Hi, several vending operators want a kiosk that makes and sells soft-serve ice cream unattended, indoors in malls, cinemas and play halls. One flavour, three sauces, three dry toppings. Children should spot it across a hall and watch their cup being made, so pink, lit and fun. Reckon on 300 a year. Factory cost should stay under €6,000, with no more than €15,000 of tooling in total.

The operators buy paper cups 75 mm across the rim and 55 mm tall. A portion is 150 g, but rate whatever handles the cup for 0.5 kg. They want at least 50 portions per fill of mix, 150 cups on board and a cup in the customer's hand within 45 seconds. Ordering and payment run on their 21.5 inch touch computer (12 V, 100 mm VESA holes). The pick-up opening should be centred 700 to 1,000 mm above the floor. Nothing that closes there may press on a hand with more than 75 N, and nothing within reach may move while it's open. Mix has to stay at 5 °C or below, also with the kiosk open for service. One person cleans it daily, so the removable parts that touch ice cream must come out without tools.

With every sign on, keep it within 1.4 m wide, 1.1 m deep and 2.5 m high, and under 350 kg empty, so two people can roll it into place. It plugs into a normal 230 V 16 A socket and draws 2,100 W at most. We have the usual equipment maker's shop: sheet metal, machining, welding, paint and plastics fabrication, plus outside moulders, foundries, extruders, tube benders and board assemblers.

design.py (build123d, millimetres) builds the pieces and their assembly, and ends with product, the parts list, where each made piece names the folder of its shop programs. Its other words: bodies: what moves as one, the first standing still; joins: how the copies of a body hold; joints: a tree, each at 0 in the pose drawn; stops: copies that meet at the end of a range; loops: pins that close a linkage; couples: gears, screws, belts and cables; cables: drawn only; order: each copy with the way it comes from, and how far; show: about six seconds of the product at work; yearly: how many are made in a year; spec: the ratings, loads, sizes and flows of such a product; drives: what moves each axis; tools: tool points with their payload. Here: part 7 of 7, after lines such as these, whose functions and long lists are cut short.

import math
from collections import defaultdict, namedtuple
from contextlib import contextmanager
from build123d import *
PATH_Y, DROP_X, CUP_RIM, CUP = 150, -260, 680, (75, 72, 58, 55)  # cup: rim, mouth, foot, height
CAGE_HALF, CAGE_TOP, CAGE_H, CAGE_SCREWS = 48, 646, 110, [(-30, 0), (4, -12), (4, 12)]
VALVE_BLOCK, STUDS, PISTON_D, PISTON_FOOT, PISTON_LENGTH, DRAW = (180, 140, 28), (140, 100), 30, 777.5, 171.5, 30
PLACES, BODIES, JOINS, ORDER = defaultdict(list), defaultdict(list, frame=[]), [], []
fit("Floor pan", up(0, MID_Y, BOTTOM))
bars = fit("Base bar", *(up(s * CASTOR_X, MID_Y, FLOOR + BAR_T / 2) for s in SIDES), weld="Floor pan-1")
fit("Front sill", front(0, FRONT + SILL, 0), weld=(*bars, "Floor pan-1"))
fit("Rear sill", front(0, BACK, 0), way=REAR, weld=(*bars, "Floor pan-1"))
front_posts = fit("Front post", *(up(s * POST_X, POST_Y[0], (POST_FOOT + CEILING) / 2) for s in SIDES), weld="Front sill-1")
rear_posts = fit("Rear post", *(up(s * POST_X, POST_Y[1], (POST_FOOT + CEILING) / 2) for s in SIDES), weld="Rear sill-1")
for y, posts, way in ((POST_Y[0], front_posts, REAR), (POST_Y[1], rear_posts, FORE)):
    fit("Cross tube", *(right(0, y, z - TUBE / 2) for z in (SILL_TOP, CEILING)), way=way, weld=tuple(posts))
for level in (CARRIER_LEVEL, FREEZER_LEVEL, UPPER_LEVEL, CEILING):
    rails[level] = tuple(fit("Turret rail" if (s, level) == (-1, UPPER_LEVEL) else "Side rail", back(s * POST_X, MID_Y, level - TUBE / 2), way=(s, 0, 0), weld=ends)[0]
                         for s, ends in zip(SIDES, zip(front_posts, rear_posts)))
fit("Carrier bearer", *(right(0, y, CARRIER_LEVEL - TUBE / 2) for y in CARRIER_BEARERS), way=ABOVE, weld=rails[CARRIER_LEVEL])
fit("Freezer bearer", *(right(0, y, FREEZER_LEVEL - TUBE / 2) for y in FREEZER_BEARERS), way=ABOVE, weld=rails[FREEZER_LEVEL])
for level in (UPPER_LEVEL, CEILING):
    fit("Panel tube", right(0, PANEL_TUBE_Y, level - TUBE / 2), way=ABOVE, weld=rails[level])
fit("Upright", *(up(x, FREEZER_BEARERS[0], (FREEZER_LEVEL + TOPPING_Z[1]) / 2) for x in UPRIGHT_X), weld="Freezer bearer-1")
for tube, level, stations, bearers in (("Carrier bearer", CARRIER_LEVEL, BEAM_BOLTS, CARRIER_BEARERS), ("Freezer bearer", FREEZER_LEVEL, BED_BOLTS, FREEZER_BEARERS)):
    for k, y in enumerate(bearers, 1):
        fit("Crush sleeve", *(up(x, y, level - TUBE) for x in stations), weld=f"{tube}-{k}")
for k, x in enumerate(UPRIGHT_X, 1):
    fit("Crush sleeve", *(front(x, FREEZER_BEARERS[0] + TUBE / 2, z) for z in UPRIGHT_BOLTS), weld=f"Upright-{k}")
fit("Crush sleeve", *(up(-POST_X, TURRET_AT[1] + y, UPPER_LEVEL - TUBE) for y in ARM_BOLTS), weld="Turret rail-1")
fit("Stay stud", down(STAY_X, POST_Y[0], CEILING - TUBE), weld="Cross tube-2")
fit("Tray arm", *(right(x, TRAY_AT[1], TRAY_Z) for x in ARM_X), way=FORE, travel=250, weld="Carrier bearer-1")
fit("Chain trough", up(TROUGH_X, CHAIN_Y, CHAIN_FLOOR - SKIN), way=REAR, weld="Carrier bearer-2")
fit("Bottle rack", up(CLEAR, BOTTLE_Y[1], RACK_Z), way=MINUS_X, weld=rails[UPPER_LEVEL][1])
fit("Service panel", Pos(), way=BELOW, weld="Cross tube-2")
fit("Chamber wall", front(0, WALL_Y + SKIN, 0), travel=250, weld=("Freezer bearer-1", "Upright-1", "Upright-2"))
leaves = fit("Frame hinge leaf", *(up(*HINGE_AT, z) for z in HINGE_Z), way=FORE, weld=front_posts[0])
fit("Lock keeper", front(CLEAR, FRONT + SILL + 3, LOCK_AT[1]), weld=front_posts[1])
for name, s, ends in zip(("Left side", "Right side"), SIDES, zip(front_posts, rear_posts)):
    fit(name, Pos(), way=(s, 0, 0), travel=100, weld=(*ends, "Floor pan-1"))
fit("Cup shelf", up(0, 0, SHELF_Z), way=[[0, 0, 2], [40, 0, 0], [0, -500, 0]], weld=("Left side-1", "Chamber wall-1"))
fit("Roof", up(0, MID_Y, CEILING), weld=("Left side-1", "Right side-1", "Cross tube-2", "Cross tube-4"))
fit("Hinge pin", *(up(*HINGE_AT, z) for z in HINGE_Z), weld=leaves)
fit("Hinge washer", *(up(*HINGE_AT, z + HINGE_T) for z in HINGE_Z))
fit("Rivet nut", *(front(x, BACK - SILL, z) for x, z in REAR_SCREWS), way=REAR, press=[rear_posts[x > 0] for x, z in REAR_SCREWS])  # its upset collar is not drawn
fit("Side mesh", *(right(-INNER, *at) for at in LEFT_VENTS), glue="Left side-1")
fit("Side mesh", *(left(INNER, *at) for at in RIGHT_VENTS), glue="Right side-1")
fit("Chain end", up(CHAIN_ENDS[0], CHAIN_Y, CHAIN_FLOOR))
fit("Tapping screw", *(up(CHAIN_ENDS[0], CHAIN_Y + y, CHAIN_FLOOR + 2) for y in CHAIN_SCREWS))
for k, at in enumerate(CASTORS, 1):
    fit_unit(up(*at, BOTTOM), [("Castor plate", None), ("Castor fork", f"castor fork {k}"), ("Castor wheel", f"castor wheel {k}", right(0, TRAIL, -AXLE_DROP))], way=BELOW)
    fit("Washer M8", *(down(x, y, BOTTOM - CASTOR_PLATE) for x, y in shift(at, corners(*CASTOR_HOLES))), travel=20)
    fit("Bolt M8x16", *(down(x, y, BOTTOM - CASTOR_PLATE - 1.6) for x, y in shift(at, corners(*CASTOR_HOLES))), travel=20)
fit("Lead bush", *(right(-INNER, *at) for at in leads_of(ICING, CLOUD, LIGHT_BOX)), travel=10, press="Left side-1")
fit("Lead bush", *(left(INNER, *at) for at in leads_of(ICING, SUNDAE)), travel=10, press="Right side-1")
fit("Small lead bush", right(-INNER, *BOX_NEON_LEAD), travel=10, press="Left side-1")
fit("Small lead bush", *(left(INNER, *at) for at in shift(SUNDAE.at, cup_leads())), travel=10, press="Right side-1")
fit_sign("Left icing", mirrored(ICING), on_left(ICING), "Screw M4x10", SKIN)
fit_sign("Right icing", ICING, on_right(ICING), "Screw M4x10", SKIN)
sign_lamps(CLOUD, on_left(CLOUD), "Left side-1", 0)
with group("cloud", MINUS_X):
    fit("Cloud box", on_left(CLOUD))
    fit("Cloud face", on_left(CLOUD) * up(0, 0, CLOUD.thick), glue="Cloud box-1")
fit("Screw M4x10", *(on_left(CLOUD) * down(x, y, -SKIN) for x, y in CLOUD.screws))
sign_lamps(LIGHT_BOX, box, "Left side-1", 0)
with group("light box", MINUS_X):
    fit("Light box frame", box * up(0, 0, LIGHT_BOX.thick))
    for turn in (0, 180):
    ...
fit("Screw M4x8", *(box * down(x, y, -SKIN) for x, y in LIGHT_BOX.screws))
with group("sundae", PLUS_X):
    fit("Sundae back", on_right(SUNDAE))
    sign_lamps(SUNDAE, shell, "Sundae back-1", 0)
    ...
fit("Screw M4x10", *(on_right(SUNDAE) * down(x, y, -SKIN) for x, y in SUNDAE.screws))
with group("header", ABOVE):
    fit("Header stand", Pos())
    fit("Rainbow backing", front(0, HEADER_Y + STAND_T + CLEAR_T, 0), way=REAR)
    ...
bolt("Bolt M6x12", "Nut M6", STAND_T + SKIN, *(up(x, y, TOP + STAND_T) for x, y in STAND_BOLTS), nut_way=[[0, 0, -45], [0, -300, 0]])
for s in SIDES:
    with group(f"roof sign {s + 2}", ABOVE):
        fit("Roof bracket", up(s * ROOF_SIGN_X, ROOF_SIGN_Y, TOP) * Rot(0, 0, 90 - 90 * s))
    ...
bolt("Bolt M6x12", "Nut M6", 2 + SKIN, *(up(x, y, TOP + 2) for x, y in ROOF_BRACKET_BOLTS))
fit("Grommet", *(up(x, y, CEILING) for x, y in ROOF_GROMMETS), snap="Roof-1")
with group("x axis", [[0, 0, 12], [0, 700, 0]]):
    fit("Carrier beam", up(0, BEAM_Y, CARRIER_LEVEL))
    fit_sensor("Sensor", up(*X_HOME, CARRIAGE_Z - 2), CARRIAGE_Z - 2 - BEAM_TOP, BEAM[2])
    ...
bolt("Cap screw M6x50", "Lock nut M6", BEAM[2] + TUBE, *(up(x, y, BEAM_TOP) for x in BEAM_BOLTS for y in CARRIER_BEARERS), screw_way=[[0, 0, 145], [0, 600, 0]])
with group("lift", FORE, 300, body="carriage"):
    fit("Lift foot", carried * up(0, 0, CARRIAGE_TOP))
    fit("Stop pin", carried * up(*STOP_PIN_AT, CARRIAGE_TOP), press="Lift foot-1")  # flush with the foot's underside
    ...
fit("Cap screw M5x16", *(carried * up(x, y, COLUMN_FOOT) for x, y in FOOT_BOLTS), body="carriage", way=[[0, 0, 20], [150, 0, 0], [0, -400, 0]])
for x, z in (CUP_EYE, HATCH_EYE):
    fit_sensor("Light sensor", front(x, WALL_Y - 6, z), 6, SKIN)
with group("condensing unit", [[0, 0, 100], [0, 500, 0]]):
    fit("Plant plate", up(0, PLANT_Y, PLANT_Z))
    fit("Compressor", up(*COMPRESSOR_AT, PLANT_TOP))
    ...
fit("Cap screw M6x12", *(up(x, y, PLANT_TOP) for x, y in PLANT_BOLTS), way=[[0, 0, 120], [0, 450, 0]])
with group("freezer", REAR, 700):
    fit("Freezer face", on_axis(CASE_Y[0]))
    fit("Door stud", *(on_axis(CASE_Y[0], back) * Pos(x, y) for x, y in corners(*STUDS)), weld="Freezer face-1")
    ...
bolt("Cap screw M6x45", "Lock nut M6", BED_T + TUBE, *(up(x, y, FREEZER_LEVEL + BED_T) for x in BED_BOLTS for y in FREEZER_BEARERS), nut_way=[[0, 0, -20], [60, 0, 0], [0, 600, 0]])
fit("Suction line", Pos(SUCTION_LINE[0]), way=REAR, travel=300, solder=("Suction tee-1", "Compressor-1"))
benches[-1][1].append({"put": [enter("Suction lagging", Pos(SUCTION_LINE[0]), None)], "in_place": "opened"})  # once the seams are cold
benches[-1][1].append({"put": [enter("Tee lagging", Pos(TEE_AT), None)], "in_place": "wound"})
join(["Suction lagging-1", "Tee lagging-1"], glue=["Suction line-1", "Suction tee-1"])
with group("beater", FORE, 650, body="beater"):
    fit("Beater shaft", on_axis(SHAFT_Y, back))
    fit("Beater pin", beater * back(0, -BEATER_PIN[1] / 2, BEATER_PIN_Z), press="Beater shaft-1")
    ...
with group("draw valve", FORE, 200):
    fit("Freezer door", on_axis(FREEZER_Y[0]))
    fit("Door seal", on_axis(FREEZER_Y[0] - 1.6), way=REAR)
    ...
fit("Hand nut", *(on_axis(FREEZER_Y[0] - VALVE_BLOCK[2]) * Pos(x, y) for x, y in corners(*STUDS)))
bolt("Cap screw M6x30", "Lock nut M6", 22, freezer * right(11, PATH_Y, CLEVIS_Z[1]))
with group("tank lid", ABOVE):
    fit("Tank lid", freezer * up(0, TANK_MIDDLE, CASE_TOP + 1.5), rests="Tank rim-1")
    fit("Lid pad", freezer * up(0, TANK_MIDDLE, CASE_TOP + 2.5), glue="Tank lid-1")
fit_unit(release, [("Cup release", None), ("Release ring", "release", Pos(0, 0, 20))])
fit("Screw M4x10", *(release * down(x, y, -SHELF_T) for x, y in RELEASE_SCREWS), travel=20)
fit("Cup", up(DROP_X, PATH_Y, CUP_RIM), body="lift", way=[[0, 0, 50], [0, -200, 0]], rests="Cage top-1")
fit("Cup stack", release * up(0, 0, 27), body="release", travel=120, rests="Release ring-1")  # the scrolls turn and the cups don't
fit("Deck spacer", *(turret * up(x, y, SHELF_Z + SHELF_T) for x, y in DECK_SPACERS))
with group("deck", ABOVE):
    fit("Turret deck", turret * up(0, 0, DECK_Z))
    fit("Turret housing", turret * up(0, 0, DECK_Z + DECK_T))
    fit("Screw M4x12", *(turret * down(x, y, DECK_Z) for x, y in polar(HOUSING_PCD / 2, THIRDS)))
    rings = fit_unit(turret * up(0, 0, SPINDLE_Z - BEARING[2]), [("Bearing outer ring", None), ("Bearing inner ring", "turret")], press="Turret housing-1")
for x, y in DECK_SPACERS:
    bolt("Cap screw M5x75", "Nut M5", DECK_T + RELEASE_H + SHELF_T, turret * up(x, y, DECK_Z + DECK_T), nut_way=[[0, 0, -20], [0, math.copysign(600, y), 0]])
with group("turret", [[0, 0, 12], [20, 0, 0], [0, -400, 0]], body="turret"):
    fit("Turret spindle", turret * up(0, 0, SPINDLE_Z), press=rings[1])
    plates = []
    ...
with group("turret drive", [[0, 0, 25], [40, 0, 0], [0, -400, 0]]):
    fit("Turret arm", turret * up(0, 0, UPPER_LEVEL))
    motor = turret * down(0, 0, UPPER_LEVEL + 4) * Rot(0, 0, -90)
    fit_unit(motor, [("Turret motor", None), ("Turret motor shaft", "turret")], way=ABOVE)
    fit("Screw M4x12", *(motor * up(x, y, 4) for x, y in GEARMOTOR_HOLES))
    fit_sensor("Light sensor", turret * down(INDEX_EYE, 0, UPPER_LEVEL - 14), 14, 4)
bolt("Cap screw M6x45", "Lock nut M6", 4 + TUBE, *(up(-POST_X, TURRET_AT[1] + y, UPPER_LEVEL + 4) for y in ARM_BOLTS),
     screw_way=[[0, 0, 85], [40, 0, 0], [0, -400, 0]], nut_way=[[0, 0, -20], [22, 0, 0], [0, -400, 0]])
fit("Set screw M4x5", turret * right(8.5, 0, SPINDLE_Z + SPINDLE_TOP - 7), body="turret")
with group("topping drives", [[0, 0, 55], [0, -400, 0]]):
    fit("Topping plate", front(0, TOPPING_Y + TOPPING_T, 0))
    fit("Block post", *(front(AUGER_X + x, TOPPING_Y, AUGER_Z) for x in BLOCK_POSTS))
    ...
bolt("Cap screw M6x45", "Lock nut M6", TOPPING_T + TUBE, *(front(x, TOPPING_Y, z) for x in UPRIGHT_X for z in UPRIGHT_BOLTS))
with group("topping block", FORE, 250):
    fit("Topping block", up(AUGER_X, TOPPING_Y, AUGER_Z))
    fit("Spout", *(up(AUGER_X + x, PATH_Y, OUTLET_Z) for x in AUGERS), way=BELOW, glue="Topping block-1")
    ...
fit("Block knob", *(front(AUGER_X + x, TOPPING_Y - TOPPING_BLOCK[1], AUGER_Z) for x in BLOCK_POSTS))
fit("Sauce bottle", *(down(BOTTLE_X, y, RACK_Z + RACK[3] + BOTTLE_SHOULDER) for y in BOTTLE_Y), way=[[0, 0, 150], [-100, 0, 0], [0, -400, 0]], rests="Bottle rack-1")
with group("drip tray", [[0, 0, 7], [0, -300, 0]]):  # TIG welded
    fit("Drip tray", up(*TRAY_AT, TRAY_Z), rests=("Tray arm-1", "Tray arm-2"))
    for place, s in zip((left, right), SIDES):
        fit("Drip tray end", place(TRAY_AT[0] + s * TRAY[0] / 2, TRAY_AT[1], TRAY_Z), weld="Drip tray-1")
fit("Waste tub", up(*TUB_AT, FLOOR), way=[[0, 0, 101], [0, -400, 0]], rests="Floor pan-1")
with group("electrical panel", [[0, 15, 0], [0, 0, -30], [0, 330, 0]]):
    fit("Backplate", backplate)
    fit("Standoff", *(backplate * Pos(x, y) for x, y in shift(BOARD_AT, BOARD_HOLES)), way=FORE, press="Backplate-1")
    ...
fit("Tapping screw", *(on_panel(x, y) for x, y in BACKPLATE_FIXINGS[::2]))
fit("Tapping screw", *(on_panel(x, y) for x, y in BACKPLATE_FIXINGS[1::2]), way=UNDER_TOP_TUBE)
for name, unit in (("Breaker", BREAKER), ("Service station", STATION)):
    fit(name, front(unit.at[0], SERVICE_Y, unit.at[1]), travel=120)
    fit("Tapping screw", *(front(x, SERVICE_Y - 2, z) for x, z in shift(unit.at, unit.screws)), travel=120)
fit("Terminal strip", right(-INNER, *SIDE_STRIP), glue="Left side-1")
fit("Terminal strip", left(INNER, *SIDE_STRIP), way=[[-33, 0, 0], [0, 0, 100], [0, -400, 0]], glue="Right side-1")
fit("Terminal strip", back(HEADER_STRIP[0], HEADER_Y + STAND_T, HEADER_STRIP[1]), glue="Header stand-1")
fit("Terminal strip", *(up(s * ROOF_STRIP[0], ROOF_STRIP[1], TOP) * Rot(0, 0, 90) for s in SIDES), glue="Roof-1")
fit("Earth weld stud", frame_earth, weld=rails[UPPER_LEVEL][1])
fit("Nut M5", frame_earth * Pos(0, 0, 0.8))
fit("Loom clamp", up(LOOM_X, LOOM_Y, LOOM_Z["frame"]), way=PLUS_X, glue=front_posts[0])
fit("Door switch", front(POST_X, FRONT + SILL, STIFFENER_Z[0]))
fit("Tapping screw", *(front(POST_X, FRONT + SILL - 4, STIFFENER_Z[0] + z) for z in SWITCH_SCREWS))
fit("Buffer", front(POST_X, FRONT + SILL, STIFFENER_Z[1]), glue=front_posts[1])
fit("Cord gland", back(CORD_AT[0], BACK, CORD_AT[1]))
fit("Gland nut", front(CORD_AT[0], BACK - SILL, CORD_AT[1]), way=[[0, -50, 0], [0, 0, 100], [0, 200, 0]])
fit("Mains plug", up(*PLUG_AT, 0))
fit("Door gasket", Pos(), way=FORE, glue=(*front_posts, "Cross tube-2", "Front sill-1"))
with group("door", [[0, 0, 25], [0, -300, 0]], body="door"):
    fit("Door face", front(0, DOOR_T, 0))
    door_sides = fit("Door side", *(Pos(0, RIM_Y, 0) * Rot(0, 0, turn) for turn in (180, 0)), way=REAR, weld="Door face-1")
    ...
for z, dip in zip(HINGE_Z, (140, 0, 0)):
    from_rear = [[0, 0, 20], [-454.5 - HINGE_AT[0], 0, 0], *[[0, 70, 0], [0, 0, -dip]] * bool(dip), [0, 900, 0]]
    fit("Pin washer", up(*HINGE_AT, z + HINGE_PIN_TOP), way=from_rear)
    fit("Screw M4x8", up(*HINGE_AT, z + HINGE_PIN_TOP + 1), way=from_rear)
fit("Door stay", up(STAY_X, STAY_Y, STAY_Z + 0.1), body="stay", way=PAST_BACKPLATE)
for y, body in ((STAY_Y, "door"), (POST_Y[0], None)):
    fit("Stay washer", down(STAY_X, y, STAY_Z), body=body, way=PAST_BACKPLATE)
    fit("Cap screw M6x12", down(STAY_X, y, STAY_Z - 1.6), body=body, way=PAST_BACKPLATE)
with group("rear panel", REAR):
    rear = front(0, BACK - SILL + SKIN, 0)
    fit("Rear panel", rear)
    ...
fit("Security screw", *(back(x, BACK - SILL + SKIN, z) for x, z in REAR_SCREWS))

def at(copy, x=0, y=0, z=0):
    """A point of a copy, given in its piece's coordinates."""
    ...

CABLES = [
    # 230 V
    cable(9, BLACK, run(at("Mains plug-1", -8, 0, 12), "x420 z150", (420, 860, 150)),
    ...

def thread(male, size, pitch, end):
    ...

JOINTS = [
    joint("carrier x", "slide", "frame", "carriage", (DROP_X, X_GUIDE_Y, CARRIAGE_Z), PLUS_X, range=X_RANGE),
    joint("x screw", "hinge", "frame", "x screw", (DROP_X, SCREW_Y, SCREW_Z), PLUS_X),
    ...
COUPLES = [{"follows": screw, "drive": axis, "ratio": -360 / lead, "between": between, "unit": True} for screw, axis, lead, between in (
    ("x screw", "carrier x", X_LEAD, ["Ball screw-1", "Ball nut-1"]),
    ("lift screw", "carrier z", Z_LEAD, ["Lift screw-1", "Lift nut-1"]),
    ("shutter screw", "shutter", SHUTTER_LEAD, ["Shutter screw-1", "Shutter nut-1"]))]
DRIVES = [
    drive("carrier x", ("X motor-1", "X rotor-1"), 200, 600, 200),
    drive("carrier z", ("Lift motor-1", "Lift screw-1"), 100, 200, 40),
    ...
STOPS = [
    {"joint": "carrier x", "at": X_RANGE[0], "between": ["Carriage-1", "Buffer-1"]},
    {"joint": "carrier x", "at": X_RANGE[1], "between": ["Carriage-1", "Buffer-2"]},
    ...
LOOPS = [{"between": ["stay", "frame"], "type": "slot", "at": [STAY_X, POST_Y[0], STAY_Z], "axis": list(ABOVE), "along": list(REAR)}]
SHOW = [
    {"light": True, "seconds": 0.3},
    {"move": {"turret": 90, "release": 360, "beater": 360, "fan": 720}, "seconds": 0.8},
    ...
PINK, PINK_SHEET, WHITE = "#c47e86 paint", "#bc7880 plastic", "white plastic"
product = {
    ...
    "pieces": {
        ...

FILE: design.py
        "Door switch": dict(bought="door interlock switch 24 V 3 A, 8 mm travel", finish="black plastic", grams=30),
        "Shutter switch": dict(bought="plunger limit switch with positive opening, 24 V 3 A, 3 mm travel", finish="black plastic", grams=15),
        "Light curtain": dict(bought="safety light curtain 24 V, 150 high, 14 mm resolution, sender or receiver", finish="yellow plastic", grams=60),
        "Service station": dict(bought="control station 24 V with latching stop button and key switch", finish="yellow plastic", grams=220),
        "Inverter": dict(bought="inverter 0.75 kW, 230 V single-phase in, three-phase out, safe torque off, running contact and 0 to 10 V load output", finish="dark grey plastic", grams=1100),
        "Drive supply": dict(bought="power supply 230 V to 24 V 14.6 A", finish="aluminium", grams=760),
        "Light supply": dict(bought="power supply 230 V to 12 V 17 A", finish="aluminium", grams=520),
        "Stepper driver": dict(bought="stepper driver 24 V 4.2 A", finish="black paint", grams=270),
        "Shutter driver": dict(bought="stepper driver 24 V 0.5 A", finish="black paint", grams=90),
        "DIN rail": dict(bought="DIN rail 35 x 7.5, 305 long", finish="zinc steel", grams=100),
        "Breaker": dict(bought="residual-current breaker with overload trip, 2 poles, 230 V 16 A 30 mA, in its own enclosure", finish=WHITE, grams=380),
        "Contactor": dict(bought="compressor contactor 230 V 12 A, coil 24 V", finish="grey plastic", grams=350),
        "Safety relay": dict(bought="door interlock relay 24 V, contacts 16 A", finish="yellow plastic", grams=120),
        "Carrier relay": dict(bought="guard relay 24 V for a light curtain and a switch, contacts 6 A", finish="yellow plastic", grams=110),
        "Fuse block": dict(bought="five fuse terminals 32 V 20 A with their return terminals, and blade fuses: door 10 A, left side 7.5 A, right side 5 A, carrier 5 A, shutter 2 A", finish="grey plastic", grams=90),
        "Terminal block": dict(bought="fused terminal block 230 V 24 A, 20 ways with earth", finish="grey plastic", grams=260),
        "Terminal strip": dict(bought="plug-in terminal strip 12 V 10 A, 12 ways with a resettable fuse each, self-adhesive base", finish="green plastic", grams=45),
        "Sensor hub": dict(bought="plug-in terminal strip 24 V, 12 ways, self-adhesive base", finish="green plastic", grams=35),
        "Loom clamp": dict(bought="cable clamp for five leads, nylon, self-adhesive base", finish="black plastic", grams=20),
        "Lead bush": dict(bought="ribbed nylon push-in cable bush 8 x 6", finish="black plastic", material="PA6", grams=0.2),
        "Small lead bush": dict(bought="ribbed nylon push-in cable bush 5 x 3.2", finish="black plastic", material="PA6", grams=0.1),
        "Long lead bush": dict(bought="ribbed nylon push-in cable bush 8 x 6, 7 long", finish="black plastic", material="PA6", grams=0.4),
        "Large lead bush": dict(bought="ribbed nylon push-in cable bush 12 x 10", finish="black plastic", material="PA6", grams=0.5),
        "Chain end": dict(bought="end link with strain relief for a 15 mm cable chain", finish="black plastic", material="PA6", grams=6),
        "Hose union": dict(bought="union from 10 mm tube to 10 x 13 hose, with barb and clamp nut, food grade", finish="grey plastic", material="acetal (POM)", grams=8),
        "Grommet": dict(bought="rubber grommet 20 x 14", finish="black rubber", material="rubber", grams=4),
        "Cord gland": dict(bought="cable gland M20 with strain relief", finish="black plastic", grams=14, threads=thread(True, 20, 1.5, -10)),
        "Gland nut": dict(bought="lock nut M20 x 1.5", finish="black plastic", grams=4, threads=thread(False, 20, 1.5, 6)),
        "Mains plug": dict(bought="earthed mains plug 230 V 16 A", finish="black plastic", grams=60),
    },

    "bodies": dict(BODIES),
    "joins": JOINS,
    "joints": JOINTS,
    "loops": LOOPS,
    "couples": COUPLES,
    "stops": STOPS,
    "drives": DRIVES,
    "tools": [{"on": "Cage top-1", "at": [DROP_X, PATH_Y, CAGE_TOP + 2], "payload_kg": 0.5}],
    # Supply rails
    #   230 V, 16 A: cord, residual-current breaker just inside the door, fused terminals; feeds contactor, inverter and both supplies. Backplate, frame, door and rear panel have an earth stud each
    #   24 V, 14.6 A: drive supply; feeds the safety relay and, by a 2 A fuse, logic, sensors, contactor and solenoid valves, so that the tank stays cold with the door open
    #   24 V for motors: through the safety relay, which the door switch or the stop button drops, and with it the inverter's torque; "stop button and wash key"
    #     The carrier relay holds only while the shutter switch is pressed and the light curtain is clear: nothing behind an open hatch can move, and both axes home again afterwards
    #     A second relay of the same kind, on the same switch and curtain, does so for the motors that the board switches; the logic's leads run past it, and the wash key doesn't act on it
    #     The wash key bridges the door switch for beater, mix pump and draw valve, and keeps the carrier relay open
    #   5 V, 0.5 A: converter on the board; feeds microcontroller, port expander, RS-232 and the probes' dividers
    # Loads: driver or input; cable. Only the shutter has a brake, and no axis an encoder
    #   X motor, 2.8 A: stepper driver 1; "x motor"
    #   Lift motor, 1.5 A: stepper driver 2; "lift motor, in the cable chain". Its screw holds the cup without power
    #   Shutter motor, 0.5 A: shutter driver; its brake, 0.15 A, fed with the driver: a low-side switch; "shutter motor and brake", across the hinge. A broken beam sends the shutter up again
    #   Beater motor, 0.75 kW: inverter, started by the board; "beater motor", "inverter run, running and load", "safe torque off". Its load tells the firmness and ends the freezing
    #   Compressor, 750 W, and condenser fan, 60 W: contactor, its coil in series with the high-pressure switch; "compressor", "condenser fan", "contactor coil"
    #   Draw valve's actuator, 1.5 A: DRV8871 bridge; "draw valve"
    #   Turret motor 0.6 A, cup release 0.5 A with its cam switch, mix pump 1.2 A, augers 0.6 A, sauce pumps 0.4 A: a low-side switch each; cables of their names
    #   Two solenoid valves, 0.21 A: a low-side switch each; "solenoid valves and pressure switch". The cylinder's is fed through the inverter's running contact: a standing beater is never frozen in
    #   Home sensors of x and z, cup eye, hatch eye, turret index: digital inputs; cables of their names
    #   Shutter home, shutter switch, light curtain, wash key: inputs of the port expander, which also reads the motors' 24 V; "hatch signals", "interlocks' states"
    #   Level probe: input of the port expander, which stops sales and freezing when the mix runs out; "level probe"
    #   Tank and cylinder probes: analogue inputs; cables of their names
    "cables": CABLES,
    "order": ORDER,
    "show": SHOW,
    "spec": {"grams": 275000, "volts": 230, "watts": 2100,
             "flows": [{"of": "ice cream", "bar": 2, "in": list(at("Pressure tube-1", 0, 0, 60)), "out": list(at("Star nozzle-1", 0, 0, 4)),
                        "open": {"draw": DRAW}, "shut": {"draw": 0}, "bore": 10}]},
}
